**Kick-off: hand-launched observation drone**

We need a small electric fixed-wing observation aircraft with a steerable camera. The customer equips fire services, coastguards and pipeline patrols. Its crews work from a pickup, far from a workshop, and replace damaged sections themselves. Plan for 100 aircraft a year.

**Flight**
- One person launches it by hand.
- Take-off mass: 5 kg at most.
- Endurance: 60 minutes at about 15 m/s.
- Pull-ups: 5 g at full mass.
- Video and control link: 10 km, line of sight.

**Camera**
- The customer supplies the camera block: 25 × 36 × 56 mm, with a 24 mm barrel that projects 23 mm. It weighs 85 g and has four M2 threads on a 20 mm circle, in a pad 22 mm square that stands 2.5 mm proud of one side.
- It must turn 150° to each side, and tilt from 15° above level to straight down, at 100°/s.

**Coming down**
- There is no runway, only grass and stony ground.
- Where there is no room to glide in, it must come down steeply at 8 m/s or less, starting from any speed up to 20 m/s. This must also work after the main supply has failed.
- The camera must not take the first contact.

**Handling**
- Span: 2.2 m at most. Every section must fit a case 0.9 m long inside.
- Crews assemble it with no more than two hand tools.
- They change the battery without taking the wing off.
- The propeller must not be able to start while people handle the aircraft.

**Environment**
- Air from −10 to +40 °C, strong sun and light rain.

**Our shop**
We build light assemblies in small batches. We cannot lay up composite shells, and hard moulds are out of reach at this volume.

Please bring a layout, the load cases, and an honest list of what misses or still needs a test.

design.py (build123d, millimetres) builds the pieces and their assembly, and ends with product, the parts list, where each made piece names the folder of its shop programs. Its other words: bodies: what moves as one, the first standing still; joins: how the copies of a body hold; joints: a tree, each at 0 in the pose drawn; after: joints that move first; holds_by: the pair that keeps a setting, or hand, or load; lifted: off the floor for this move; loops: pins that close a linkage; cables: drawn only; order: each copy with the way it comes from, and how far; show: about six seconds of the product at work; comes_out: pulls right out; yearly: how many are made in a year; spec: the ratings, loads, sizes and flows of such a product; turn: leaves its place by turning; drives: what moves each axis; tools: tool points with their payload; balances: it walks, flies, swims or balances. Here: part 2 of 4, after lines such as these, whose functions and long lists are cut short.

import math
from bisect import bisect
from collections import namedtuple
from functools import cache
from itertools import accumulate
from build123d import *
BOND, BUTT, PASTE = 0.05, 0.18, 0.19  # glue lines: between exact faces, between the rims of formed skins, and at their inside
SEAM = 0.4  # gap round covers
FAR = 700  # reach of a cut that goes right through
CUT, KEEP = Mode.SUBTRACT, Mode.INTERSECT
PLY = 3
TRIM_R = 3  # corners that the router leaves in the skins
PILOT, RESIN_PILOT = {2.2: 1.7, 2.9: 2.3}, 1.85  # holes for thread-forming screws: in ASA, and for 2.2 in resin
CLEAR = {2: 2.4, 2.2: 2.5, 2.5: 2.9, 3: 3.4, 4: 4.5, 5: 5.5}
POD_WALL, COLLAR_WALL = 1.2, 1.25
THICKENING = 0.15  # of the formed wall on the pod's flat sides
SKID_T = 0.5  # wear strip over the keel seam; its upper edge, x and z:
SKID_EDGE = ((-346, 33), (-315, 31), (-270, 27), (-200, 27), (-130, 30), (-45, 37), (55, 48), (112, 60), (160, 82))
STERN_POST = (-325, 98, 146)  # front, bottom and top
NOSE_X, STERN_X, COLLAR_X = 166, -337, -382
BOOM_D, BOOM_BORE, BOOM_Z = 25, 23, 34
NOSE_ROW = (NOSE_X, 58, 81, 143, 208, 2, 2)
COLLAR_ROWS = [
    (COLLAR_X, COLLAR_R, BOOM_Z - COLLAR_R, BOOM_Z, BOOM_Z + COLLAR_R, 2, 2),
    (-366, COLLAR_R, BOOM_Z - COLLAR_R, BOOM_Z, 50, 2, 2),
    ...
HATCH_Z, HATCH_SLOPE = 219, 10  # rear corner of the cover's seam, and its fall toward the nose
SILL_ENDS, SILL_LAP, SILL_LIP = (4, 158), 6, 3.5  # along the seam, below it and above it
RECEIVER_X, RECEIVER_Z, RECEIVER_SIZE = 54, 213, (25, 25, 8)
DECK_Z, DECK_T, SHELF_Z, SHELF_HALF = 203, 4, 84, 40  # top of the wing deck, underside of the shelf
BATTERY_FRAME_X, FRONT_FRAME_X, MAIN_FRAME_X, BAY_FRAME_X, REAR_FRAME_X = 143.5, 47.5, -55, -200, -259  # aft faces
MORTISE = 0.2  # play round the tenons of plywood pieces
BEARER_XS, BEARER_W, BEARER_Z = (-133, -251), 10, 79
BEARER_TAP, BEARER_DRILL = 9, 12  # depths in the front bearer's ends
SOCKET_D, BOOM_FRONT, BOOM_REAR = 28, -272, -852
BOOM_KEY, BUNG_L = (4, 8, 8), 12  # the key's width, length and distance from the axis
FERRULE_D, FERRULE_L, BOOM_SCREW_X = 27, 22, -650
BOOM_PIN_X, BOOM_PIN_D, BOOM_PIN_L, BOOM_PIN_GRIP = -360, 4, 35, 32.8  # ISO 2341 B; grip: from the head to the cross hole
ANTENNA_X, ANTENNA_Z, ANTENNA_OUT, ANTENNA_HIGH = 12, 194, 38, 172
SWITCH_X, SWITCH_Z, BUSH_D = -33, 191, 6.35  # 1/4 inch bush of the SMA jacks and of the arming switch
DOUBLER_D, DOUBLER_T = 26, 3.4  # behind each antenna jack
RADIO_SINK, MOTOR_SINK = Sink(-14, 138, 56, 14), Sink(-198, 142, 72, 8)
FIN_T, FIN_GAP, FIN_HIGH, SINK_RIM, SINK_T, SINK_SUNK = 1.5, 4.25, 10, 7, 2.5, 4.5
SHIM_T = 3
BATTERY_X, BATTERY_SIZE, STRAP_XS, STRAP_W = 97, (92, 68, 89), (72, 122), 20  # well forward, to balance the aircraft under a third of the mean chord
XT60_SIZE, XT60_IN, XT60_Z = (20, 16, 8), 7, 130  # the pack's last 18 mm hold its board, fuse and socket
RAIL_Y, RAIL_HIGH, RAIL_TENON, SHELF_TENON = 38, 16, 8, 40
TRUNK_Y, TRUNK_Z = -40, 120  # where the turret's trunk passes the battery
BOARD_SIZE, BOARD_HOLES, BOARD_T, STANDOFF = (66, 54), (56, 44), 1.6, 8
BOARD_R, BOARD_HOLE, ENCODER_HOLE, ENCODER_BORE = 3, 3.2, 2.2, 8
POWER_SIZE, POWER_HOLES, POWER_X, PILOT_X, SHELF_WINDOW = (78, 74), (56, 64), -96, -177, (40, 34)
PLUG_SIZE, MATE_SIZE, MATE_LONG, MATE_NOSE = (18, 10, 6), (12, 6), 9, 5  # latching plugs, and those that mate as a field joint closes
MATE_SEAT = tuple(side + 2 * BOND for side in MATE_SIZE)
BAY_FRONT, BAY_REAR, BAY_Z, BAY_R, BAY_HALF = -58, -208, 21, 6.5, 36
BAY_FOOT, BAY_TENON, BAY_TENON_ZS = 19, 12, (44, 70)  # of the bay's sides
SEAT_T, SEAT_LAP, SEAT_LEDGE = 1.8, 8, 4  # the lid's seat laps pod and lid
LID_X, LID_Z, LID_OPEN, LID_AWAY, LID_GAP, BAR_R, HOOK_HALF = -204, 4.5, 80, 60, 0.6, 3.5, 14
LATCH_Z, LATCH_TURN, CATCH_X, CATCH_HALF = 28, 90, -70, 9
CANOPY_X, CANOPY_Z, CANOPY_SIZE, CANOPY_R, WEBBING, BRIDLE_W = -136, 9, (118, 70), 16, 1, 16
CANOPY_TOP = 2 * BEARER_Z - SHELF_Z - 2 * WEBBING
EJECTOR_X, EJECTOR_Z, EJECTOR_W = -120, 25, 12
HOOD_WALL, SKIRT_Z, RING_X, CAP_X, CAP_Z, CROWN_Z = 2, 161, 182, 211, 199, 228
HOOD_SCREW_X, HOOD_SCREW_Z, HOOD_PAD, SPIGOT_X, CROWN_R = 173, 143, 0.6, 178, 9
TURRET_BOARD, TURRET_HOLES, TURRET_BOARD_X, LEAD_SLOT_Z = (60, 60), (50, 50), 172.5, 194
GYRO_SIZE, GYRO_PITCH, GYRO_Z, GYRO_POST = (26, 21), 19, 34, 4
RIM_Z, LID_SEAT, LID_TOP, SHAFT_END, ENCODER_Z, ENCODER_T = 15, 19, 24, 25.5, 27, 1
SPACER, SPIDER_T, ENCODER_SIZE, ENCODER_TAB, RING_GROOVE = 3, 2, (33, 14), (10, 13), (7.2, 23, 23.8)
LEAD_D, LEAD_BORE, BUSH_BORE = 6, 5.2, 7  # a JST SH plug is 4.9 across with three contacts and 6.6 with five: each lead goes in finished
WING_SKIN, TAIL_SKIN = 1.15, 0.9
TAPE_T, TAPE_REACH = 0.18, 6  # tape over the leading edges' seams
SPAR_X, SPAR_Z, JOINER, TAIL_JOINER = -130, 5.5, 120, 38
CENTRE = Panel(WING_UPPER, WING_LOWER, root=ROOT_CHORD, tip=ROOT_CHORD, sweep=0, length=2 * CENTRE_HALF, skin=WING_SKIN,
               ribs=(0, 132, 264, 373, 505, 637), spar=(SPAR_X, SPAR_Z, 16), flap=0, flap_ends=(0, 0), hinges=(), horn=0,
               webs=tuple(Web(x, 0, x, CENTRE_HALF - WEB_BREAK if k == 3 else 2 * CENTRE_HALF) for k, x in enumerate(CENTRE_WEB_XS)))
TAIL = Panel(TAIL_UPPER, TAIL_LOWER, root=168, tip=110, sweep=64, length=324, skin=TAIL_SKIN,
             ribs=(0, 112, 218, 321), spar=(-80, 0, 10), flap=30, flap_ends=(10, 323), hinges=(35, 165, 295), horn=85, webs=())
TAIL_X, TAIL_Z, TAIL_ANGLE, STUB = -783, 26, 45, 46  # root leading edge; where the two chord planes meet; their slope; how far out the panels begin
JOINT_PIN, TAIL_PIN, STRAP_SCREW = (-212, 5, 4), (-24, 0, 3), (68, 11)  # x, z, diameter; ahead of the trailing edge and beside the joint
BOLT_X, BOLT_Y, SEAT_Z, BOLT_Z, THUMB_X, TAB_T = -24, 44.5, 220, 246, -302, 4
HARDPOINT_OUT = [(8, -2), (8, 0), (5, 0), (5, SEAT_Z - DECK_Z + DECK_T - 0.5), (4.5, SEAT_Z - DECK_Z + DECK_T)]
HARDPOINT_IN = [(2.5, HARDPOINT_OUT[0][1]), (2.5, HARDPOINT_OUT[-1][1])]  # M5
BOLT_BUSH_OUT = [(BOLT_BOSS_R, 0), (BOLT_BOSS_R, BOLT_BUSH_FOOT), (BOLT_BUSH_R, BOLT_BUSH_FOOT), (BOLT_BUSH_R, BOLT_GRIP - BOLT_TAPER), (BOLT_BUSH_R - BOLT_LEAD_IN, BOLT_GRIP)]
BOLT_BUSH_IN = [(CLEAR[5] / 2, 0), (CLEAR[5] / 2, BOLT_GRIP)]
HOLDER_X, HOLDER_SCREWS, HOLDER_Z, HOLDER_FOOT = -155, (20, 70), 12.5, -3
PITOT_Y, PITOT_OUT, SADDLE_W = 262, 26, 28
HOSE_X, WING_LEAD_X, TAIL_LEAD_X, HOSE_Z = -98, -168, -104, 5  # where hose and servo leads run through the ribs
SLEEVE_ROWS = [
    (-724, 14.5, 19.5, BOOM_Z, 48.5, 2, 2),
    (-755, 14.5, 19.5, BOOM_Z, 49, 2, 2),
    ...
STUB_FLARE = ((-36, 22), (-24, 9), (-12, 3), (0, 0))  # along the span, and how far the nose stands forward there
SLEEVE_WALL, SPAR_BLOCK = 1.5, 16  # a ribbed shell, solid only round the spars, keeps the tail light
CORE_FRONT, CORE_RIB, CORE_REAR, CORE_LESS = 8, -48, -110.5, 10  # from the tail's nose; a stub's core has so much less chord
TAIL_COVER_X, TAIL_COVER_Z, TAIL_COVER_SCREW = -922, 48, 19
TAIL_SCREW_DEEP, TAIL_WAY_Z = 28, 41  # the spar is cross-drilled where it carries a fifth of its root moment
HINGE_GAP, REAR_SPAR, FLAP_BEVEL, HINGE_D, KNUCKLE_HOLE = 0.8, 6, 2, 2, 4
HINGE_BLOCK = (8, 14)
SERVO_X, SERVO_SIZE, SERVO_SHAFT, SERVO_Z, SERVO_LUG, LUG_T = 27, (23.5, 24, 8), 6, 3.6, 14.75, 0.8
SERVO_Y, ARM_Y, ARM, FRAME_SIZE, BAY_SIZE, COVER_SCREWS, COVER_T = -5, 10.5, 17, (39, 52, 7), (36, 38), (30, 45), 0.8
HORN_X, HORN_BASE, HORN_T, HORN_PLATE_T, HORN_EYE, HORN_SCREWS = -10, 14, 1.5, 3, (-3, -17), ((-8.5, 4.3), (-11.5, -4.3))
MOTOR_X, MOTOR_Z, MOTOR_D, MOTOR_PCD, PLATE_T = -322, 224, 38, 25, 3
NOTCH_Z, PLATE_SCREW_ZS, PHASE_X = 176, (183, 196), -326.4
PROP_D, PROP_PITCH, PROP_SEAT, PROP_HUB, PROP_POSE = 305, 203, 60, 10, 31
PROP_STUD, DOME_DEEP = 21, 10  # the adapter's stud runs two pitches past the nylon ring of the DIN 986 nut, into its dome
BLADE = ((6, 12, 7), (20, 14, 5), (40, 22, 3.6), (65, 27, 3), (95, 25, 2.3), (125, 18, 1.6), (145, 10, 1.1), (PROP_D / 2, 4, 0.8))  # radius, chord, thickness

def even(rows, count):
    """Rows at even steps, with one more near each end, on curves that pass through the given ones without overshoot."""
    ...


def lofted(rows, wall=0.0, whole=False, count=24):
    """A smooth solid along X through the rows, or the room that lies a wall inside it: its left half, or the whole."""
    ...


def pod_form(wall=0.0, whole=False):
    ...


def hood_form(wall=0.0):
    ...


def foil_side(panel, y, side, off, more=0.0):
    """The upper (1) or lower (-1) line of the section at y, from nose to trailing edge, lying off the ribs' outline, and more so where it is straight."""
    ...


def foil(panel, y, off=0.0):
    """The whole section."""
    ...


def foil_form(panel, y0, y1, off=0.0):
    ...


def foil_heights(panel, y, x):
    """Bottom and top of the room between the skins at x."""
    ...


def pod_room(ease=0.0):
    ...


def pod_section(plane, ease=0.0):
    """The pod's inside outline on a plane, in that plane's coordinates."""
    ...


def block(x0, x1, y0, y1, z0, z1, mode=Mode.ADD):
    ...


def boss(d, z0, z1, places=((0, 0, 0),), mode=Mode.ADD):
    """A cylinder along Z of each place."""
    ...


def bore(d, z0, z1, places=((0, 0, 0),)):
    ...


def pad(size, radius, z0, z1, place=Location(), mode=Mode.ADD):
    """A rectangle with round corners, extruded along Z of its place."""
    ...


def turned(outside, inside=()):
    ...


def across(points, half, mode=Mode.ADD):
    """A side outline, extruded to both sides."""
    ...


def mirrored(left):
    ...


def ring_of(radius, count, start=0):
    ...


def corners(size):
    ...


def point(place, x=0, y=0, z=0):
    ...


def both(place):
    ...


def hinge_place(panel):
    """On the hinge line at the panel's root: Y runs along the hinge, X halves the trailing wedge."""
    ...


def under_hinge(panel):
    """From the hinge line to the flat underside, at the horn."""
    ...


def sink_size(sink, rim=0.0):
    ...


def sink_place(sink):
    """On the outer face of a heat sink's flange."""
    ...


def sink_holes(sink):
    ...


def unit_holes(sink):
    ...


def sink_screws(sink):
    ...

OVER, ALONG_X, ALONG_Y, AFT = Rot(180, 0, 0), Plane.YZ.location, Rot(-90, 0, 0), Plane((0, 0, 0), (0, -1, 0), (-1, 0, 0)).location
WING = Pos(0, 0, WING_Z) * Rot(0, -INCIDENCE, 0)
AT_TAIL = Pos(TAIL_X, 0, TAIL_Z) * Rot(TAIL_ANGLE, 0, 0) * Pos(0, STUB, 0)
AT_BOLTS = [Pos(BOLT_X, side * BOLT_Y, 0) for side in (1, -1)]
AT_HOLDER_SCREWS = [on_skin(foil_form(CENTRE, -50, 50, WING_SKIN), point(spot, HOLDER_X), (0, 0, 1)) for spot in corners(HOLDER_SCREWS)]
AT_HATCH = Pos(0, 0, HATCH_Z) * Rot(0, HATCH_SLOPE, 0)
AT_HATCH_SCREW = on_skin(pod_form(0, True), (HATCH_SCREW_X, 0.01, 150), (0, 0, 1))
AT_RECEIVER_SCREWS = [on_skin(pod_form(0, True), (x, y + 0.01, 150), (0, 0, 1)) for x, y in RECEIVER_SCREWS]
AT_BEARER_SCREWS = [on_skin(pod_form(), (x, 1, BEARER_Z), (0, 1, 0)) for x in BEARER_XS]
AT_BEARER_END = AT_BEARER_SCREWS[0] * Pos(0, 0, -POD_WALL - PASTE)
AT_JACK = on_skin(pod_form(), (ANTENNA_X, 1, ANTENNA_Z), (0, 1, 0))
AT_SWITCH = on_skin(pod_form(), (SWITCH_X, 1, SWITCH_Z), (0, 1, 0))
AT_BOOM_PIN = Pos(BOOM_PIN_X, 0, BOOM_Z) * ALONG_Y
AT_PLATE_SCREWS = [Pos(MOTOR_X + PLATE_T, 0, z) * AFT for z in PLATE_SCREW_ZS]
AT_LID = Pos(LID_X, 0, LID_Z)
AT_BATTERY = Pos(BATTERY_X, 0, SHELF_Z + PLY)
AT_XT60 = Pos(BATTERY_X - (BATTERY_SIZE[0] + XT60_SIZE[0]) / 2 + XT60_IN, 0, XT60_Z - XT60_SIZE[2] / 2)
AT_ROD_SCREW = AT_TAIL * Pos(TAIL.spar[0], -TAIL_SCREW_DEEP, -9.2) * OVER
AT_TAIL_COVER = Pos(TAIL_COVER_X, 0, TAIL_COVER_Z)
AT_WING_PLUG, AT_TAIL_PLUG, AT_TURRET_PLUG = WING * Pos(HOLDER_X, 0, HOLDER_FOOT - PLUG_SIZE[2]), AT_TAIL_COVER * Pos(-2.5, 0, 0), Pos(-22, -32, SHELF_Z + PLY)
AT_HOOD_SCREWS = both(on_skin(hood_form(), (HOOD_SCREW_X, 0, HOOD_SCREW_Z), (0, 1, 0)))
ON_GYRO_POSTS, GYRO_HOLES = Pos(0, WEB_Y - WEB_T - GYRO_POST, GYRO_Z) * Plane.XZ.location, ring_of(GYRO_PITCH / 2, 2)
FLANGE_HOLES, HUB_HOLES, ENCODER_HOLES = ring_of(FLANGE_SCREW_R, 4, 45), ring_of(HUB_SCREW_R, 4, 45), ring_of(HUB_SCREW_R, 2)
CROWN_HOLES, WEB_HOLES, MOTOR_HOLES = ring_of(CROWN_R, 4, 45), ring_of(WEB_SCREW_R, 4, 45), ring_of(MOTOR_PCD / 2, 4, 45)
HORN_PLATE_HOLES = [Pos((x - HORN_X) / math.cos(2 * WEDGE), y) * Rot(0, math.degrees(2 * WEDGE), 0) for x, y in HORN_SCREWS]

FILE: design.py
def make_bolt_bush():
    """Stands on the pod's hardpoint, so that the wing bolt tightens on metal."""
    with BuildPart() as bush:
        turned(BOLT_BUSH_OUT, BOLT_BUSH_IN)
    return bush.part


def make_wing_tab():
    """Bonded under the trailing edge; the thumb screw draws it onto the pylon."""
    under = WING * hinge_place(CENTRE) * under_hinge(CENTRE)
    front, heel = point(under, 40), point(under, 0.5)
    with BuildPart() as tab:
        across([(heel.X, DECK_Z), (heel.X + 8, DECK_Z), (front.X, front.Z - 2), (front.X, front.Z), (heel.X, heel.Z)], 17)
        block(THUMB_X, heel.X + 1, -8, 8, DECK_Z, DECK_Z + TAB_T)
        boss(16, DECK_Z, DECK_Z + TAB_T, [(THUMB_X, 0)])
        bore(CLEAR[4], DECK_Z, DECK_Z + TAB_T, [(THUMB_X, 0)])
    return tab.part


def make_plug_holder():
    """Screwed under the upper skin; its foot holds the wing's socket out through the lower skin."""
    with BuildPart() as holder:
        add(Pos(0, 0, -PASTE) * foil_form(CENTRE, -40, 40))
        block(HOLDER_X - 15, HOLDER_X + 15, -40, 40, HOLDER_Z, 40, KEEP)
        for side in (-1, 1):
            pad((22, 19), 3, 0, 40, Pos(HOLDER_X, side * 20), CUT)
        pad(PLUG_SIZE, 2, HOLDER_FOOT, HOLDER_Z, Pos(HOLDER_X, 0))
        bore(PILOT[2.9], -12, 0, AT_HOLDER_SCREWS)
    return holder.part


def make_pitot_saddle():
    with BuildPart() as saddle:
        add(foil_form(CENTRE, -SADDLE_W / 2, SADDLE_W / 2, WING_SKIN + 1.5))
        block(-26, 10, -SADDLE_W, SADDLE_W, -30, 30, KEEP)
        boss(9, -2, 7, [ALONG_X])
        add(foil_form(CENTRE, -SADDLE_W, SADDLE_W, WING_SKIN + TAPE_T), mode=CUT)
        bore(5.1, -5, 7, [ALONG_X])
    return saddle.part


def make_pitot_tube():
    with BuildPart() as probe:
        turned([(2, -10), (2, -4), (2.5, -4), (2.5, PITOT_OUT - 2), (1.5, PITOT_OUT)], [(1, -10), (1, PITOT_OUT)])
    return probe.part


def make_hose_coupling():
    """Luer lock through the lower skin; Z points down, and the elbow inside the wing to the left."""
    with BuildPart() as coupling:
        turned([(0, -14), (3, -14), (3, -2), (8, -2), (8, -2 * BOND), (5, -2 * BOND), (5, 16), (2, 17), (2, 23), (0, 23)])
        boss(4, -10, 0, [Pos(0, 0, -11) * ALONG_Y])
        bore(2, -12, 23)
        bore(1.8, -10, 0, [Pos(0, 0, -11) * ALONG_Y])
    return coupling.part


def make_joint_socket():
    """The fixed half of a field joint's connector; its face lies on z = 0."""
    with BuildPart() as half:
        pad(MATE_SIZE, 0.5, -MATE_LONG, 0)
        pad([side - 2.2 for side in MATE_SIZE], 1, -MATE_NOSE - 0.5, 0, mode=CUT)
        chamfer(half.faces().sort_by(Axis.Z)[-1].inner_wires()[0].edges(), 0.5)
    return half.part


def make_joint_plug():
    with BuildPart() as half:
        pad(MATE_SIZE, 0.5, 0, MATE_LONG)
        pad([side - 2.6 for side in MATE_SIZE], 1, -MATE_NOSE, 0)
        chamfer(half.edges().group_by(Axis.Z)[0], 0.5)
    return half.part


def tail_stub(off, less=0):
    """The flared root of a tail panel."""
    return Solid.make_loft([foil(TAIL._replace(root=TAIL.root + more - less, tip=TAIL.root + more - less, sweep=0), y, off).moved(Pos(more, 0, 0)) for y, more in STUB_FLARE])


def sleeve_core():
    """The room in the tail sleeve. Its bays drain through both root faces, the last one through the well for the leads."""
    with BuildPart() as stub:
        add(Pos(-1, 0, 0) * tail_stub(0, CORE_LESS))
        block(-FAR, FAR, STUB_FLARE[0][0] + 2, FAR, -20, 20, KEEP)
        boss(TAIL_PIN[2] + 4, -14, 1, [Pos(TAIL_PIN[0], 0, 0) * ALONG_Y], CUT)  # round the pin
        block(-FAR, TAIL.spar[0], -MATE_LONG, FAR, -20, 20, CUT)  # round the socket
    with BuildPart() as core:
        add(lofted(SLEEVE_ROWS, SLEEVE_WALL, True, 16))
        add([AT_TAIL * stub.part, (AT_TAIL * stub.part).mirror(Plane.XZ)])
        block(TAIL_X + CORE_REAR, TAIL_X + CORE_FRONT, -FAR, FAR, 0, FAR, KEEP)
        block(TAIL_X + TAIL.spar[0], 0, -FAR, FAR, 0, BOOM_Z - 3, CUT)  # a flat floor beside the boom leaves no crevice
        bore(BOOM_D + 2 * (BOND + SLEEVE_WALL), TAIL_X + TAIL.spar[0], 0, [Pos(0, 0, BOOM_Z) * ALONG_X])  # round the boom
        for x, thick in ((TAIL_PIN[0], SLEEVE_WALL), (CORE_RIB, SLEEVE_WALL), (TAIL.spar[0], SPAR_BLOCK)):
            block(TAIL_X + x - thick / 2, TAIL_X + x + thick / 2, -FAR, FAR, 0, FAR, CUT)
    return core.part


def make_tail_sleeve():
    """Sits on the boom's end, with a root stub for each panel."""
    core = sleeve_core()
    with BuildPart() as stub:
        add(tail_stub(TAIL_SKIN))
    with BuildPart() as ways:
        boss(TAIL.spar[2], -TAIL_JOINER - 1.5, 1, [Pos(TAIL.spar[0], 0, 0) * ALONG_Y])  # reamed
        pad(MATE_SEAT, 0.5, -40, 1, Pos(TAIL_LEAD_X, 0, 0) * ALONG_Y)
        boss(TAIL_PIN[2] + 0.2, -12, 1, [Pos(TAIL_PIN[0], 0, 0) * ALONG_Y])
        for front, rear, deep in ((-112, -126, 22), (-128, -148, 14)):  # pockets
            with BuildSketch(Plane.XZ.offset(-1)):
                Polygon(*((x, side * (foil_heights(TAIL, 0, x)[1] - 0.8)) for x, side in ((front, -1), (front, 1), (rear, 1), (rear, -1))), align=None)
            extrude(amount=deep + 1)
    with BuildPart() as hollow:
        add(lofted(SLEEVE_ROWS, 2, True, 16))
        block(SLEEVE_ROWS[-1][0] + 2, TAIL_COVER_X + 16, -20, 20, 0, TAIL_COVER_Z - 8.5, KEEP)
    with BuildPart() as sleeve:
        add(lofted(SLEEVE_ROWS, whole=True, count=16))
        add([AT_TAIL * stub.part, (AT_TAIL * stub.part).mirror(Plane.XZ)])
        add([AT_TAIL * ways.part, (AT_TAIL * ways.part).mirror(Plane.XZ)], mode=CUT)
        add([core, hollow.part], mode=CUT)
        bore(BOOM_D + 2 * BOND, BOOM_REAR, 0, [Pos(0, 0, BOOM_Z) * ALONG_X])
        bore(BOOM_BORE - 1, TAIL_COVER_X + 14, TAIL_X + TAIL.spar[0] - 10, [Pos(0, 0, BOOM_Z) * ALONG_X])
        bore(7, TAIL_COVER_X + 20, BOOM_REAR, [Pos(0, 0, TAIL_WAY_Z) * ALONG_X])  # way of the lead between the spars
        pad((47, 25), 9, 0, 20, AT_TAIL_COVER, CUT)
        pad((46, 20), 9, -8, 0, AT_TAIL_COVER)
        pad((30, 16), 3, -18, 0, AT_TAIL_COVER, CUT)  # well for the leads
        pad((10, 19), 1, -2.5, 0, AT_TAIL_PLUG)  # bridge that holds the tail's plug within reach
        bore(RESIN_PILOT, -7, 0, [AT_TAIL_COVER * spot for spot in ring_of(TAIL_COVER_SCREW, 2)])
        bore(7, 0, 8, both(AT_ROD_SCREW))
        bore(4 + 2 * BOND, -6, 0, both(AT_ROD_SCREW))
    return sleeve.part


def make_tail_cover():
    with BuildPart() as cover:
        pad((33, 22), 9, 0, 14)
        fillet(cover.edges().group_by(Axis.Z)[-1], 8)
        pad((46, 20), 9, 0, 2)
        pad((26, 15), 6, 0, 9, mode=CUT)
        bore(CLEAR[2.2], 0, 2, ring_of(TAIL_COVER_SCREW, 2))
    return cover.part


def make_boom():
    wide, long, _ = BOOM_KEY
    with BuildPart() as tube:
        boss(BOOM_D - 0.08, BOOM_REAR, BOOM_FRONT, [ALONG_X])
        bore(BOOM_BORE, BOOM_REAR, BOOM_FRONT, [ALONG_X])
        chamfer(tube.faces().sort_by(Axis.X)[-1].outer_wire().edges(), 0.5)
        bore(BOOM_PIN_D + 0.1, -20, 20, [Pos(BOOM_PIN_X, 0, 0) * ALONG_Y])
        bore(CLEAR[2.2], 0, 20, [(BOOM_SCREW_X, 0)])
        block(BOOM_FRONT - long - 0.5, BOOM_FRONT, -wide / 2 - 0.1, wide / 2 + 0.1, -20, 0, CUT)  # notch for the key
    return tube.part


def make_boom_bung():
    """Bonded in the boom: one carries its plug, the other steadies the lead."""
    wide, long, off = BOOM_KEY
    with BuildPart() as bung:
        boss(BOOM_BORE - 2 * BOND, 0, BUNG_L)
        chamfer(bung.edges().group_by(Axis.Z)[-1], 0.5)
        pad(MATE_SEAT, 0.5, 0, BUNG_L, mode=CUT)
        block(-wide / 2 - 0.2, wide / 2 + 0.2, -20, 0.4 - off, 0, long + 0.5, CUT)
        bore(PILOT[2.2], 5, 20, [Pos(0, 0, BUNG_L / 2) * ALONG_Y])
    return bung.part


def make_boom_key():
    """Closes the boom socket and carries its connector. The key lets the boom home only with the tail upright."""
    wide, long, off = BOOM_KEY
    deep = REAR_FRAME_X + PLY - BOOM_FRONT
    with BuildPart() as plug:
        block(-wide / 2, wide / 2, -20, -off, -1, long)
        chamfer(plug.edges().group_by(Axis.Z)[-1].filter_by(Axis.Y), 1)
        boss(BOOM_D - 0.4, -1, long, mode=KEEP)
        boss(BOOM_D - 2 * BOND, -deep, -0.3)
        boss(SOCKET_D, -deep - 2, -deep)
        pad(MATE_SEAT, 0.5, -deep - 2, 0, mode=CUT)
    return plug.part


def make_boom_socket():
    with BuildPart() as tube:
        boss(SOCKET_D, COLLAR_X, REAR_FRAME_X + PLY, [ALONG_X])
        bore(BOOM_D, COLLAR_X, REAR_FRAME_X + PLY, [ALONG_X])
        chamfer(tube.faces().sort_by(Axis.X)[0].inner_wires()[0].edges(), 0.4)
        bore(BOOM_PIN_D + 0.1, -20, 20, [Pos(BOOM_PIN_X, 0, 0) * ALONG_Y])
    return tube.part


def make_boom_pin():
    with BuildPart() as pin:
        turned([(0, -BOOM_PIN_L), (1.5, -BOOM_PIN_L), (BOOM_PIN_D / 2, 1 - BOOM_PIN_L), (BOOM_PIN_D / 2, 0), (3, 0), (3, 0.5), (2.5, 1), (0, 1)])
        bore(1, -3, 3, [Pos(0, 0, -BOOM_PIN_GRIP) * ALONG_Y])
    return pin.part


def make_boom_clip():
    """R-clip: the straight leg lies along Y, through the pin."""
    with BuildPart() as clip:
        with BuildLine() as wire:
            Line((0, -6), (0, 17))
            ThreePointArc((0, 17), (-2.5, 19.5), (-5, 17))
            Spline((-5, 17), (-1.8, 6), (-2.55, 0), (-1.85, -4), tangents=((0, -1), (0, -1)))
        with BuildSketch(Plane.XZ.offset(6)):
            Circle(0.45)
        sweep(path=wire.line)
    return clip.part


# ---------------------------------------------------------------- Control linkage


def make_servo_frame():
    high = FRAME_SIZE[2]
    with BuildPart() as frame:
        pad(FRAME_SIZE, 3, 0, high)
        pad(BAY_SIZE, TRIM_R, 0, high, mode=CUT)
        for side in (-1, 1):
            block(side * (SERVO_SIZE[0] / 2 + 0.2), side * BAY_SIZE[0] / 2, -9, 9, SERVO_Z + LUG_T / 2, high)
        block(-3, 3, -FRAME_SIZE[1], FRAME_SIZE[1], 0, 5.5, CUT)  # way of the lead
        bore(PILOT[2.2], 0, high, corners(COVER_SCREWS))
        bore(3, 0, high, corners((2 * SERVO_LUG, 2 * SERVO_Y)))  # two take inserts, by the hand of the panel
    return frame.part


def make_servo_cover():
    with BuildPart() as cover:
        pad(FRAME_SIZE, 3, 0, COVER_T)
        pad((18, 5), 2, 0, COVER_T, Pos(SERVO_SHAFT, ARM_Y), CUT)
        bore(CLEAR[2.2], 0, COVER_T, corners(COVER_SCREWS))
    return cover.part


def make_servo():
    """Flat wing servo; its shaft is the Y axis."""
    middle = Pos(-SERVO_SHAFT, SERVO_Y)
    with BuildPart() as case:
        pad(SERVO_SIZE, 1, -SERVO_SIZE[2] / 2, SERVO_SIZE[2] / 2, middle)
        pad((2 * SERVO_LUG + 5, 6), 2, -LUG_T / 2, LUG_T / 2, middle)
        bore(CLEAR[2], -1, 1, [middle * spot for spot in ring_of(SERVO_LUG, 2)])
        bore(4.06, 1, 8, [ALONG_Y])
    return case.part


def make_servo_arm():
    with BuildPart() as arm:
        boss(4, 1.1, ARM_Y, [ALONG_Y])
        boss(6.4, SERVO_Y + SERVO_SIZE[1] / 2 + 0.1, ARM_Y + 1, [ALONG_Y])
        boss(4, ARM_Y + 1, ARM_Y + 2.3, [ALONG_Y])
        with BuildSketch(Plane.XZ.offset(-ARM_Y)):
            Polygon((-3, 0), (-2.2, -ARM), (2.2, -ARM), (3, 0), align=None)
            with Locations((0, -ARM)):
                Circle(2.2)
                Circle(0.85, mode=CUT)
        extrude(amount=1, both=True)
    return arm.part


def make_horn():
    x, z = HORN_EYE
    with BuildPart() as horn:
        pad((HORN_BASE, HORN_BASE), 1, -HORN_T, 0, Pos(HORN_X, 0))
        across([(HORN_X - 6, -HORN_T), (x - 2, z - 1.4), (x + 2.4, z), (HORN_X + 6.5, -HORN_T)], 0.95)
        boss(5, -0.95, 0.95, [Pos(x, 0, z) * ALONG_Y])
        bore(1.8, -1, 1, [Pos(x, 0, z) * ALONG_Y])
        bore(CLEAR[2.2], -HORN_T, 0, HORN_SCREWS)
    return horn.part


def make_horn_plate():
    with BuildPart() as plate:
        pad((HORN_BASE, HORN_BASE), 1, 0, HORN_PLATE_T)
        bore(2, -2, 5, HORN_PLATE_HOLES)  # M2
    return plate.part


def make_clevis():
    with BuildPart() as clevis:
        with BuildSketch(Plane.XZ), Locations((3.5, 0)):
            RectangleRounded(11, 4, 1.5)
        extrude(amount=2.6, both=True)
        boss(4, 8, 15, [ALONG_X])
        block(-3, 7, -1.15, 1.15, -3, 3, CUT)
        bore(2, 8, 15, [ALONG_X])
        bore(1.6, -3, 3, [ALONG_Y])
    return clevis.part


def make_hinge_fork():
    with BuildPart() as fork:
        boss(2.4, -1.4, 1.4, [ALONG_Y])
        block(0, 2.4, -1.4, 1.4, -1, 1)
        block(-2, 1.4, -0.65, 0.65, -2, 2, CUT)
        boss(0.8, -1, 1, [ALONG_Y])
        boss(HINGE_D, 2.4, HINGE_GAP + REAR_SPAR + HINGE_BLOCK[0] - 0.3, [ALONG_X])
    return fork.part


def make_hinge_tongue():
    with BuildPart() as tongue:
        boss(2.4, -0.6, 0.6, [ALONG_Y])
        block(-2, 0, -0.6, 0.6, -0.75, 0.75)
        boss(HINGE_D, -12, -1.5, [ALONG_X])
        bore(0.88, -1, 1, [ALONG_Y])
    return tongue.part


# ---------------------------------------------------------------- Pod


def top_corners():
    """Inside corners of the pod's top edge: behind the cover, under the trailing edge and under the motor."""
    heel = (WING * foil_side(CENTRE, 0, -1, WING_SKIN + 0.3)[1]) @ 1
    return [(-SEAM, HATCH_Z), (heel.X, DECK_Z), (MOTOR_X + PLATE_T, NOTCH_Z)]


def top_trim():
    """Side outline of what is routed off the pod's top: cover opening, wing saddle and motor notch."""
    curve, flat = (WING * edge for edge in foil_side(CENTRE, 0, -1, WING_SKIN + 0.3))
    saddle = [(p.X, p.Z) for p in (curve @ t for t in (0.09, 0.16, 0.3, 0.5, 0.75, 1))]
    heel, nose, foot = flat @ 1, point(AT_HATCH, NOSE_X + 15), MOTOR_X + PLATE_T
    inner = top_corners()
    with BuildSketch() as trim:
        with BuildLine():
            Spline(*saddle)
            Polyline(saddle[-1], (heel.X, heel.Z), inner[1], (foot, DECK_Z), inner[2], (STERN_X - 10, NOTCH_Z), (STERN_X - 10, 250),
                     (nose.X, 250), (nose.X, nose.Z), inner[0], saddle[0])
        make_face()
        fillet([v for v in trim.vertices() if any(math.dist((v.X, v.Y), c) < 0.01 for c in inner)], TRIM_R + 0.2)
    return trim.sketch


def bay_trim(gap=0.0):
    with BuildSketch() as trim, Locations(((BAY_FRONT + BAY_REAR) / 2, 0)):
        RectangleRounded(BAY_FRONT - BAY_REAR - 2 * gap, 2 * (BAY_Z - gap), BAY_R)
    return trim.sketch


def sink_trim(sink):
    spot = point(sink_place(sink), z=SINK_SUNK - 1.5)
    wide, high = sink_size(sink, 0.8)
    with BuildSketch() as trim, Locations((spot.X, spot.Z)):
        RectangleRounded(wide * Plane(sink_place(sink)).z_dir.Y, high, 1.6)
    return trim.sketch


def pod_holes(side):
    """x, z and diameter of the holes in the left (1) or right (-1) half."""
    holes = [(AT_JACK, 6.5), (AT_BOOM_PIN, CLEAR[4]), *((p, 3.6) for p in AT_BEARER_SCREWS)]
    if side > 0:
        holes += [(AT_SWITCH, 6.5), *((p, CLEAR[2.5]) for sink in (RADIO_SINK, MOTOR_SINK) for p in sink_screws(sink))]
    return [(point(p, z=-POD_WALL / 2).X, point(p, z=-POD_WALL / 2).Z, d) for p, d in holes]


def pod_cavities():
    return [pod_form(POD_WALL).split(Plane.YZ.offset(STERN_X + POD_WALL)), lofted(COLLAR_ROWS, COLLAR_WALL)]


@cache
def pod_shell():
    trims = [top_trim(), bay_trim()]
    with BuildPart() as shell:
        add(pod_form())
        add(lofted(COLLAR_ROWS))
        for cavity in pod_cavities():
            add(cavity, mode=CUT)
        for trim in trims:
            extrude(Plane.XZ * trim, 80, both=True, mode=CUT)
        block(-FAR, NOSE_X - BUTT / 2, BUTT / 2, 80, -10, 300, KEEP)
    return shell.part


def pod_half(side):
    shell, windows = pod_shell(), [sink_trim(sink) for sink in (RADIO_SINK, MOTOR_SINK) if side > 0]
    with BuildPart() as half:
        add(shell)
        for window in windows:
            extrude(Plane.XZ * window, 80, both=True, mode=CUT)
        for x, z, d in pod_holes(side):
            bore(d, 1, 80, [Pos(x, 0, z) * ALONG_Y])
    return half.part


def make_left_pod_half():
    return pod_half(1)


def make_right_pod_half():
    return mirrored(pod_half(-1))


def make_belly_strip():
    """Laps the keel seam from the collar to the nose, and takes the wear of belly landings."""
    bay = bay_trim()
    with BuildPart() as skid:
        add(pod_form(-SKID_T))
        add(lofted(COLLAR_ROWS, -SKID_T))
        with BuildSketch(Plane.XZ):
            with BuildLine():
                Spline(*SKID_EDGE)
                Polyline(SKID_EDGE[-1], (SKID_EDGE[-1][0], -10), (SKID_EDGE[0][0], -10), SKID_EDGE[0])
            make_face()
        extrude(amount=80, both=True, mode=KEEP)
        add(pod_form(), mode=CUT)
        add(lofted(COLLAR_ROWS), mode=CUT)
        extrude(Plane.XZ * bay, 80, both=True, mode=CUT)
        mirror(about=Plane.XZ)
    return skid.part


def make_stern_post():
    """Laps both halves inside the stern's edge."""
    with BuildPart() as post:
        block(STERN_X + 2, STERN_POST[0], -20, 20, *STERN_POST[1:])
        add(pod_room(), mode=KEEP)
    return post.part


def make_left_jack_doubler():
    """Spreads an antenna's leverage over the wall."""
    with BuildPart() as disc:
        boss(DOUBLER_D, -POD_WALL - DOUBLER_T, 0, [(0, -3)])
        add(AT_JACK.inverse() * pod_room(THICKENING), mode=KEEP)
        pad((10, 4), 1, -POD_WALL - DOUBLER_T, 0, Pos(0, 6))  # foot that sets the glue line
        add(AT_JACK.inverse() * pod_room(), mode=KEEP)
        bore(6.5, -10, 0)
    return disc.part


def make_right_jack_doubler():
    return mirrored(make_left_jack_doubler())


def make_left_hatch_sill():
    """Bonded inside the rim; its lip centres the forward cover and turns rain."""
    outline = pod_section(Plane(AT_HATCH).offset(SILL_LIP), 1.2)
    with BuildPart() as sill:
        add(AT_HATCH.inverse() * pod_room())
        block(*SILL_ENDS, 0, 80, -SILL_LAP, SILL_LIP, KEEP)
        extrude(outline, 2 * SILL_LAP, both=True, mode=CUT)
    return sill.part


def make_right_hatch_sill():
    return mirrored(make_left_hatch_sill())


def hatch_holes():
    holes = [(AT_HATCH_SCREW, CLEAR[3]), *((p, CLEAR[2.2]) for p in AT_RECEIVER_SCREWS)]
    return [(*tuple(point(AT_HATCH.inverse() * p, z=-POD_WALL / 2))[:2], d) for p, d in holes]


def hatch_length():
    return point(AT_HATCH.inverse(), NOSE_X, 0, NOSE_ROW[4]).X - 0.2


def make_forward_cover():
    with BuildPart() as cover:
        add(AT_HATCH.inverse() * pod_form(0, True))
        block(0, hatch_length(), -80, 80, SEAM, 60, KEEP)
        add(AT_HATCH.inverse() * pod_form(POD_WALL, True), mode=CUT)
        for x, y, d in hatch_holes():
            bore(d, 0, 60, [(x, y)])
    return cover.part


def make_receiver_tray():
    """Hangs under the forward cover with the satellite receiver; its tongue hooks under the wing."""
    with BuildPart() as tray:
        pad((46, 46), 5, RECEIVER_Z - 2, RECEIVER_Z, Pos(RECEIVER_X + 1, 0))
        across([(-12, 222), (-4, 222), (7, RECEIVER_Z - 2), (34, RECEIVER_Z - 2), (34, RECEIVER_Z), (8, RECEIVER_Z), (-3, 224), (-12, 224)], 10)
        boss(6, -22, -POD_WALL - PASTE, AT_RECEIVER_SCREWS)
        block(0, NOSE_X, -40, 40, 0, RECEIVER_Z - 2, CUT)
        bore(PILOT[2.2], -8, 0, AT_RECEIVER_SCREWS)
        add(pod_room(), mode=KEEP)
    return tray.part


def make_nose_frame():
    """Ring bonded into the pod's nose; the turret's hood slides onto its spigot."""
    with BuildPart() as spigot:
        add(hood_form(HOOD_WALL + 0.25))
        block(NOSE_X - 1, SPIGOT_X, -80, 80, 0, 300, KEEP)
    with BuildPart() as lug:
        boss(9, -9, 0, [AT_HATCH_SCREW])
        with Locations(AT_HATCH_SCREW):
            block(0, 11, -4.5, 4.5, -9, 0)
        add(pod_room(), mode=KEEP)
    with BuildPart() as frame:
        add(pod_room())
        block(NOSE_X - 8, NOSE_X + 1, -80, 80, 0, 300, KEEP)
        add(spigot.part)
        with BuildSketch(Plane.YZ), Locations((0, 146.5)):
            Ellipse(52.5, 56.5)
        extrude(amount=FAR, mode=CUT)
        add(lug.part)
        boss(8, -9, -HOOD_WALL - 0.6, AT_HOOD_SCREWS)
        bore(4, -10, 0, [*AT_HOOD_SCREWS, AT_HATCH_SCREW])
    return frame.part


def pod_frame(x, top, windows, ease=0.0, flats=0.0):
    """A cross frame. Windows: y, z, width, height, corner radius; with no radius, a mortise for a tenon of that size."""
    outline = pod_section(Plane.YZ.offset(x), ease)
    with BuildPart() as frame:
        with BuildSketch():
            add(outline)
            if flats:
                Rectangle(outline.bounding_box().size.X - 2 * flats, FAR, mode=KEEP)
            with Locations((0, top + 100)):
                Rectangle(200, 200, mode=CUT)
            for y, z, wide, high, radius in windows:
                with Locations((y, z)):
                    if not radius:
                        Rectangle(wide + MORTISE, high + MORTISE, mode=CUT)
                    elif 2 * radius == wide:
                        Circle(radius, mode=CUT)
                    else:
                        RectangleRounded(wide, high, radius, mode=CUT)
        extrude(amount=PLY, dir=(0, 0, 1))
    return frame.part


def rail_mortises(shelf):
    return [(0, SHELF_Z + PLY / 2, shelf, PLY, 0), *((side * RAIL_Y, SHELF_Z + PLY + RAIL_HIGH / 2, PLY, RAIL_TENON, 0) for side in (-1, 1))]

def bay_mortises():
    return [(side * (BAY_HALF + PLY / 2), z, PLY, BAY_TENON, 0) for side in (-1, 1) for z in BAY_TENON_ZS]


def make_battery_frame():
    """Carries the shelf's front end, and stops the battery ahead."""
    return pod_frame(BATTERY_FRAME_X + PLY, 182, [(0, 137, 52, 68, 12), (TRUNK_Y, TRUNK_Z, 13, 20, 5), *rail_mortises(SHELF_TENON)])


def make_front_frame():
    """The shelf passes through it; the bar above stops the battery aft."""
    return pod_frame(FRONT_FRAME_X + PLY, 196, [(0, SHELF_Z + PLY + RAIL_HIGH + 75, 92, 150, 5), (0, 58, 64, 30, 12), *rail_mortises(2 * SHELF_HALF)], flats=THICKENING)


def make_bay_frame():
    """Rear wall of the parachute bay; it stands clear of the lid's seat."""
    clear = [(0, 0, 200, 2 * BAY_FOOT, 0), *((side * (BAY_HALF + 19), 0, 40, 2 * (BAY_Z + SEAT_LAP), 0) for side in (-1, 1))]
    return pod_frame(BAY_FRAME_X, SHELF_Z, [*clear, *bay_mortises()])


def make_bay_side():
    """Guides the packed canopy, and carries the front bearer between main frame and bay frame."""
    rear = BAY_FRAME_X + PLY
    with BuildPart() as wall:
        with BuildSketch():
            Polygon((rear, BAY_Z + SEAT_LAP), (rear + 25, BAY_FOOT), (BAY_FRONT - 8, BAY_FOOT), (MAIN_FRAME_X, BAY_Z + SEAT_LAP), (MAIN_FRAME_X, SHELF_Z), (rear, SHELF_Z), align=None)
            with Locations(*[((rear + MAIN_FRAME_X) / 2, z) for z in BAY_TENON_ZS]):
                Rectangle(MAIN_FRAME_X - rear + 2 * PLY, BAY_TENON)
            with Locations((BEARER_XS[0], SHELF_Z)):
                Rectangle(BEARER_W + MORTISE, 4 * (SHELF_Z - BEARER_Z) + MORTISE, mode=CUT)
            with Locations((EJECTOR_X, EJECTOR_Z - 0.5)):
                SlotOverall(EJECTOR_W + 3, 3, mode=CUT)
        extrude(amount=PLY)
    return wall.part


def make_main_frame():
    windows = [(0, SHELF_Z + 50, 92, 100, 5), (SERVO_SHAFT, LATCH_Z + ARM_Y, *BAY_SIZE, TRIM_R), *bay_mortises()]
    return pod_frame(MAIN_FRAME_X + PLY, DECK_Z - DECK_T, windows, ease=0.08)  # the pod narrows across the frame's thickness


def make_rear_frame():
    socket = SOCKET_D + 2 * BOND
    return pod_frame(REAR_FRAME_X, DECK_Z - DECK_T, [(0, 128, 44, 68, 12), (0, BOOM_Z, socket, socket, socket / 2)])


def make_wing_deck():
    outline = pod_section(Plane.XY.offset(DECK_Z))
    with BuildPart() as deck:
        with BuildSketch():
            add(outline)
            with Locations(((REAR_FRAME_X - 6) / 2, 0)):
                Rectangle(-6 - REAR_FRAME_X, 200, mode=KEEP)
            with BuildSketch(mode=CUT) as opening:
                Polygon((-240, -23), (-170, -38), (-62, -45), (-62, 45), (-170, 38), (-240, 23), align=None)
                fillet(opening.vertices(), 10)
            with Locations((BOLT_X - 4, 0)):
                RectangleRounded(24, 56, 8, mode=CUT)
        extrude(amount=DECK_T, dir=(0, 0, 1))
        bore(10 + 2 * BOND, 0, DECK_T, AT_BOLTS)
    return deck.part


def make_hardpoint():
    with BuildPart() as post:
        turned(HARDPOINT_OUT, HARDPOINT_IN)
    return post.part


def make_equipment_tray():
    side = [(REAR_FRAME_X + PLY, 28), (BAY_FRAME_X, SHELF_HALF), (BATTERY_FRAME_X - 7, SHELF_HALF), (BATTERY_FRAME_X, SHELF_HALF - 3),
            (BATTERY_FRAME_X, SHELF_TENON / 2), (BATTERY_FRAME_X + PLY, SHELF_TENON / 2)]
    with BuildPart() as shelf:
        with BuildSketch():
            Polygon(*[(x, -y) for x, y in side], *side[::-1], align=None)
            with Locations(*[(x, y * (BATTERY_SIZE[1] / 2 + 1)) for x in STRAP_XS for y in (-1, 1)]):
                SlotOverall(STRAP_W + 3, 3, mode=CUT)
            with Locations((POWER_X, 0), (PILOT_X, 0), (-26, 0), (21, 0)):
                RectangleRounded(*SHELF_WINDOW, 8, mode=CUT)
            with Locations(*[(BEARER_XS[0] + end * (BEARER_W + 3) / 2, 0) for end in (-1, 1)]):
                SlotOverall(BRIDLE_W + 5, 3, rotation=90, mode=CUT)
            with Locations((-227, 0)):
                RectangleRounded(26, 34, 8, mode=CUT)
        extrude(amount=PLY)
        bore(CLEAR[3], 0, PLY, [Pos(x, 0) * spot for x, holes in ((POWER_X, POWER_HOLES), (PILOT_X, BOARD_HOLES)) for spot in corners(holes)])
    return shelf.part


def make_front_bearer():
    """Bar under the shelf that takes the parachute's pull into the bay's sides; its end screws steady the pod's walls."""
    ends = both(AT_BEARER_END)
    with BuildPart() as bar:
        block(BEARER_XS[0] - BEARER_W / 2, BEARER_XS[0] + BEARER_W / 2, -80, 80, 2 * BEARER_Z - SHELF_Z, SHELF_Z)
        for end in ends:
            split(bisect_by=Plane(end), keep=Keep.BOTTOM)
        bore(3, -BEARER_TAP, 0, ends)  # M3
        bore(2.5, -BEARER_DRILL, 0, ends)
    return bar.part


def make_rear_bearer():
    """Beam under the shelf, with a screw through each side of the pod."""
    x, screw = BEARER_XS[1], AT_BEARER_SCREWS[1]
    with BuildPart() as beam:
        block(x - BEARER_W / 2, x + BEARER_W / 2, -80, 80, 2 * BEARER_Z - SHELF_Z, SHELF_Z)
        add(pod_room(), mode=KEEP)
        pad((BEARER_W - 4, 2 * screw.position.Y - 26), 2, 0, SHELF_Z - 1.5, Pos(x, 0), CUT)
        bore(PILOT[2.9], -10.5, 0, both(screw))
    return beam.part


def make_motor_pylon():
    """Bonded into the top of the stern; takes the motor plate and the wing's thumb screw."""
    with BuildPart() as pylon:
        block(MOTOR_X - 1, REAR_FRAME_X, -40, 40, NOTCH_Z - 3, DECK_Z)  # the motor leads rise behind it
        add(pod_room(), mode=KEEP)
        block(STERN_X, MOTOR_X + PLATE_T, -40, 40, NOTCH_Z, DECK_Z, CUT)
        with BuildSketch() as shaft:
            Polygon((THUMB_X + 7, -16), (REAR_FRAME_X - 3, -28), (REAR_FRAME_X - 3, 28), (THUMB_X + 7, 16), align=None)  # vents the pod
            fillet(shaft.vertices(), 4)
        extrude(amount=DECK_Z, mode=CUT)
        bore(5, -9, 0, [*AT_PLATE_SCREWS, Pos(THUMB_X, 0, DECK_Z)])
    return pylon.part


def make_motor_plate():
    foot = NOTCH_Z - MOTOR_Z
    with BuildPart() as plate:
        with BuildSketch():
            with BuildLine():
                ThreePointArc((MOTOR_D / 2, 0), (0, MOTOR_D / 2), (-MOTOR_D / 2, 0))
                FilletPolyline((-MOTOR_D / 2, 0), (-MOTOR_D / 2, -21), (-9, foot), (9, foot), (MOTOR_D / 2, -21), (MOTOR_D / 2, 0), radius=3)
            make_face()
            Circle(6, mode=CUT)
        extrude(amount=PLATE_T)
        bore(CLEAR[3], 0, PLATE_T, MOTOR_HOLES)
        bore(CLEAR[4], 0, PLATE_T, [(0, z - MOTOR_Z) for z in PLATE_SCREW_ZS])
    return plate.part


def make_motor_stator():
    with BuildPart() as stator:
        turned([(16, 0), (MOTOR_D / 2, 4), (MOTOR_D / 2, 11), (15, 11), (15, 39)], [(2.53, 0), (2.53, 39)])
        bore(3, 0, 7, MOTOR_HOLES)
        for vent in ring_of(MOTOR_D / 2, 4):
            pad((7, 12), 2, 2.2, 10.2, vent, CUT)
    return stator.part


def make_motor_bell():
    with BuildPart() as bell:
        turned([(0, -3), (2.5, -3), (2.5, 39.1), (5, 39.1), (5, 41), (15.4, 41), (15.4, 11.5), (MOTOR_D / 2, 11.5), (MOTOR_D / 2, 43), (0, 43)])
    return bell.part


def make_motor_adapter():
    with BuildPart() as adapter:
        turned([(0, 43), (MOTOR_D / 2, 43), (MOTOR_D / 2, 48), (14, 54), (8, 55), (8, PROP_SEAT), (3, PROP_SEAT), (3, PROP_SEAT + PROP_STUD), (0, PROP_SEAT + PROP_STUD)])
        bore(6, 47, 56, ring_of(14, 6))
    return adapter.part


def make_propeller():
    sections = []
    for radius, chord, thick in even(BLADE, 14):
        twist = min(math.degrees(math.atan(PROP_PITCH / (2 * math.pi * radius))), 4 + radius)
        oval = [(chord / 2 * math.cos(k * math.pi / 6), radius, thick / 2 * math.sin(k * math.pi / 6)) for k in range(13)]
        sections.append(Rot(0, -twist, 0) * Wire([Edge.make_spline(oval[k:k + 7], parameters=list(range(7))) for k in (0, 6)]))
    with BuildPart() as propeller:
        boss(20, 0, PROP_HUB)
        add([Pos(0, 0, PROP_HUB / 2) * Rot(0, 0, turn) * Solid.make_loft(sections) for turn in (0, 180)])
        bore(6.05, 0, PROP_HUB)
    return propeller.part


def heat_sink(sink):
    with BuildPart() as metal:
        pad(sink_size(sink, SINK_RIM), 3, -SINK_T, 0)
        with GridLocations(0, FIN_T + FIN_GAP, 1, sink.fins):
            block(-sink.wide / 2, sink.wide / 2, -FIN_T / 2, FIN_T / 2, 0, FIN_HIGH)
        bore(2.5, -SINK_T, 0, sink_holes(sink) + unit_holes(sink))  # M2.5
    return metal.part


def make_radio_heat_sink():
    return heat_sink(RADIO_SINK)


def make_controller_heat_sink():
    return heat_sink(MOTOR_SINK)


def sink_shim(sink):
    """Flat seat for a heat sink's flange inside the curved wall."""
    with BuildPart() as seat:
        pad(sink_size(sink, SINK_RIM), 3, 0, SHIM_T)
        pad(sink_size(sink, 0.5), 0.5, 0, SINK_SUNK, mode=CUT)
        bore(CLEAR[2.5], 0, SINK_SUNK, sink_holes(sink) + unit_holes(sink))
        add(sink_place(sink).inverse() * pod_room(), mode=KEEP)
    return seat.part


def make_radio_shim():
    return sink_shim(RADIO_SINK)


def make_controller_shim():
    return sink_shim(MOTOR_SINK)


def cooled_unit(sink, thick):
    wide, high = sink_size(sink)
    with BuildPart() as unit:
        pad((wide - 4, high), 2, -thick, 0)
        pad((12, high + 2 * SINK_RIM), 2, -2, 0)
        bore(CLEAR[2.5], -2, 0, unit_holes(sink))
    return unit.part


def make_radio():
    return cooled_unit(RADIO_SINK, 14)


def make_motor_controller():
    return cooled_unit(MOTOR_SINK, 10)


def make_panel_unit(behind, wall=POD_WALL + PASTE + BOND):
    """SMA jack or miniature switch: a 1/4 inch bush on a body behind the wall."""
    with BuildPart() as unit:
        boss(9, -behind, -wall)
        boss(BUSH_D, -behind, 8)
    return unit.part


def make_arming_switch():
    with BuildPart() as switch:
        add(make_panel_unit(14))
        turned([(0, 8), (1.8, 8), (1.8, 12), (3, 13), (3, 15), (0, 15)])  # pulled out, as drawn, the drives have power; a knock can only stop them
    return switch.part


def make_switch_cap():
    """Dress nut; the knob stands out of it by more than its stroke."""
    with BuildPart() as cap:
        turned([(BUSH_D / 2, 0), (7.5, 0), (7.5, 4), (6, 5), (5.5, 8), (4.2, 9.5), (BUSH_D / 2, 9.5)])
    return cap.part


def make_antenna():
    """Z runs out along the jack; the whip stands up from the elbow."""
    lean = math.degrees(math.asin(Plane(AT_JACK).z_dir.Z))
    with BuildPart() as whip:
        turned([(0, -7), (5, -7), (6, -6), (5.5, 90), (3.5, 118), (2.6, ANTENNA_HIGH - 1.5), (1.4, ANTENNA_HIGH), (0, ANTENNA_HIGH)])
    with BuildPart() as antenna:
        turned([(BUSH_D / 2, 2), (6.2, 2), (6.2, 16), (5, 18), (5, ANTENNA_OUT), (0, ANTENNA_OUT), (0, 9), (BUSH_D / 2, 9)])
        add(Pos(0, 0, ANTENNA_OUT) * Rot(90 - lean, 0, 0) * whip.part)
    return antenna.part


def make_pack(size, radius):
    """A bought unit with a plain outside: battery, receiver, packed canopy, plug."""
    with BuildPart() as pack:
        block(-size[0] / 2, size[0] / 2, -size[1] / 2, size[1] / 2, 0, size[2])
        fillet(pack.edges().filter_by(Axis.X), radius)
    return pack.part


def make_battery():
    long, wide, high = XT60_SIZE
    plug = AT_BATTERY.inverse() * AT_XT60 * make_pack((long, wide - BOND, high), 1)
    with BuildPart() as battery:
        add(make_pack(BATTERY_SIZE, 3))
        add(plug, mode=CUT)
    return battery.part


def make_battery_rail():
    """Stands on the shelf's edge between the two frames: stiffens it, and stops the battery sideways."""
    long = BATTERY_FRAME_X - FRONT_FRAME_X - PLY
    with BuildPart() as rail:
        with BuildSketch():
            Rectangle(long, RAIL_HIGH)
            Rectangle(long + 2 * PLY, RAIL_TENON)
        extrude(amount=PLY)
    return rail.part


def make_battery_strap():
    wide, high = BATTERY_SIZE[1], BATTERY_SIZE[2] + PLY
    with BuildPart() as strap:
        pad((wide + 2, high + 2), 1.5, -STRAP_W / 2, STRAP_W / 2, Pos(0, 0, high / 2) * ALONG_X)
        pad((wide, high), 0.5, -STRAP_W / 2, STRAP_W / 2, Pos(0, 0, high / 2) * ALONG_X, CUT)
    return strap.part


def make_parachute():
    """The packed canopy, with the eye of its riser on top."""
    high, eye = CANOPY_TOP - CANOPY_Z, BEARER_XS[0] - CANOPY_X
    with BuildPart() as canopy:
        add(make_pack((*CANOPY_SIZE, high), CANOPY_R))
        block(eye - BEARER_W / 2, eye + BEARER_W / 2, -BRIDLE_W / 2 - 1.5, BRIDLE_W / 2 + 1.5, high, high + 2 * WEBBING)
        block(eye - BEARER_W, eye + BEARER_W, -BRIDLE_W / 2 - 0.2, BRIDLE_W / 2 + 0.2, high, high + WEBBING, CUT)
    return canopy.part


def make_ejector_band():
    """Knotted outside both sides of the bay. Packing stretches it from 78 to 160: it presses the pack on the lid with 20 N, and throws it out with 0.5 J."""
    wide, high, out = CANOPY_SIZE[1], 2 * (CANOPY_TOP - EJECTOR_Z), BAY_HALF + PLY
    with BuildPart() as band:
        pad((wide + 2 * WEBBING, high + 2 * WEBBING), CANOPY_R + WEBBING, -EJECTOR_W / 2, EJECTOR_W / 2, ALONG_X)
        block(-EJECTOR_W, EJECTOR_W, -out, out, -high, 0, CUT)
        block(-EJECTOR_W / 2, EJECTOR_W / 2, -out - 1, out + 1, 0, WEBBING)
        pad((wide, high), CANOPY_R, -EJECTOR_W, EJECTOR_W, ALONG_X, CUT)
        for side in (-1, 1):
            pad((5, 7), 2, -EJECTOR_W / 2, EJECTOR_W / 2, Pos(0, side * (out + 2.5), 0) * ALONG_X)
    return band.part


def make_bridle():
    """Webbing loop through the riser's eye, and round front bearer and shelf."""
    keel, top = 2 * BEARER_Z - SHELF_Z - WEBBING, SHELF_Z + PLY
    with BuildPart() as loop:
        with BuildSketch(Plane.XZ), Locations((BEARER_XS[0], (keel + top) / 2)):
            RectangleRounded(BEARER_W + 2 * WEBBING, top - keel + 2 * WEBBING, WEBBING)
            Rectangle(BEARER_W, top - keel, mode=CUT)
        extrude(amount=BRIDLE_W / 2, both=True)
    return loop.part


def circuit_board(size, holes):
    with BuildPart() as board:
        pad(size, BOARD_R, 0, BOARD_T)
        bore(BOARD_HOLE, 0, BOARD_T, corners(holes))
    return board.part


def make_power_board():
    return circuit_board(POWER_SIZE, POWER_HOLES)


def make_autopilot_board():
    return circuit_board(BOARD_SIZE, BOARD_HOLES)


def make_turret_board():
    return circuit_board(TURRET_BOARD, TURRET_HOLES)


def make_encoder_board():
    with BuildPart() as board:
        with BuildSketch() as outline:
            Rectangle(*ENCODER_SIZE)
            with Locations((0, -ENCODER_TAB[1] / 2)):
                Rectangle(*ENCODER_TAB)
            with Locations(*HUB_HOLES):
                Circle(3.4, mode=CUT)
            fillet(outline.vertices(), 1)
        extrude(amount=ENCODER_T)
        bore(ENCODER_HOLE, 0, ENCODER_T, ENCODER_HOLES)
        bore(ENCODER_BORE, 0, ENCODER_T)
    return board.part


def make_encoder_bush():
    """Keeps the twisting leads off the edge of the encoder board."""
    with BuildPart() as bush:
        add(make_ring(BUSH_BORE, ENCODER_BORE - BOND, ENCODER_T + 1.5))
        fillet(bush.edges().filter_by(GeomType.CIRCLE).sort_by(SortBy.RADIUS)[:2], 0.4)
    return bush.part


def make_gyro_board():
    with BuildPart() as board:
        pad(GYRO_SIZE, BOARD_R, 0, ENCODER_T)
        bore(CLEAR[2.2], 0, ENCODER_T, GYRO_HOLES)
    return board.part


# ---------------------------------------------------------------- Parachute bay


def make_parachute_lid():
    """Its open hook lies over the seat's bar. Unlatched, it swings down, slips off the bar and flies clear on the pilot chute, to which it is tied."""
    outline, lip, hook = Plane.XZ * bay_trim(LID_GAP), LATCH_Z + 1, BAR_R + 0.2
    with BuildPart() as fittings:
        with BuildSketch(Plane.XZ), Locations((LID_X, LID_Z)):
            Circle(hook + 2.6)  # hook
            with Locations((8, -2)):
                Rectangle(10, 8)
        extrude(amount=HOOK_HALF, both=True)
        across([(CATCH_X - 6, 0), (CATCH_X + 4, 0), (CATCH_X, 12), (CATCH_X, lip + 5), (CATCH_X - 5, lip + 5)], 6)  # post of the catch
        with BuildSketch(Plane.YZ.offset(CATCH_X - 2)):
            Polygon((-2.5, lip), (2.5, lip), (CATCH_HALF, lip + 3), (CATCH_HALF, lip + 5), (-CATCH_HALF, lip + 5), (-CATCH_HALF, lip + 3), align=None)  # its ramps let the servo arm draw the lid home
        extrude(amount=9.5)
        block(LID_X + 8, CATCH_X - 2, -1, 1, 0, CANOPY_Z)  # keel rib
        bore(2.5, -2, 2, [Pos(LID_X + 20, 0, LID_Z + 0.5) * ALONG_Y])  # eye for the pilot chute's cord
        add(pod_form(POD_WALL / 2, True), mode=KEEP)
    with BuildPart() as lid:
        add(pod_form(-SKID_T, True))
        extrude(outline, 80, both=True, mode=KEEP)
        add(pod_form(POD_WALL, True), mode=CUT)
        block(BAY_REAR, LID_X + hook + 0.2, -80, 80, -10, BAY_Z, CUT)
        add(fittings.part)
        bore(2 * hook, -80, 80, [AT_LID * ALONG_Y])
        across([(BAY_REAR - 5, 0), (LID_X + hook, 0), (LID_X + hook, LID_Z), (LID_X, LID_Z + hook), (LID_X - 2, LID_Z + hook), (LID_X - 2, BAY_Z), (BAY_REAR - 5, BAY_Z)], 80, CUT)
    return lid.part


def make_lid_seat():
    """Frames the bay: a ledge that bears and centres the lid, and at the rear a round bar for its hook, over which the riser runs when the lid is gone."""
    opening, sill = Plane.XZ * bay_trim(SEAT_LEDGE), Plane.XZ * bay_trim(LID_GAP / 2)
    with BuildPart() as bar:
        boss(2 * BAR_R, -80, 80, [AT_LID * ALONG_Y])
        block(BAY_REAR, LID_X, -80, 80, LID_Z - BAR_R, LID_Z + BAR_R)
        for side in (-1, 1):
            block(BAY_REAR, LID_X + BAR_R - 0.2, side * (HOOK_HALF + 10), side * 80, LID_Z + 1, BAY_Z)
        extrude(sill, 80, both=True, mode=KEEP)
        add(pod_form(-SKID_T, True), mode=KEEP)
    with BuildPart() as seat:
        block(BAY_REAR - SEAT_LAP, MAIN_FRAME_X - BOND, -80, 80, 0, BAY_Z + SEAT_LAP)
        add(pod_room(SEAT_T), mode=CUT)
        block(BAY_REAR - 3, BAY_REAR + 1, -80, 80, 0, BAY_Z + SEAT_LAP)  # rib that backs the bar
        for side in (-1, 1):
            block(BAY_REAR, MAIN_FRAME_X - BOND, side * BAY_HALF, side * 80, BAY_Z - SEAT_LEDGE - 1, BAY_FOOT)
        add(pod_room(), mode=KEEP)
        extrude(opening, 80, both=True, mode=CUT)
        block(CATCH_X, BAY_FRONT, -CATCH_HALF - 1, CATCH_HALF + 1, 0, BAY_Z, CUT)  # way of the catch
        add(bar.part)
    return seat.part
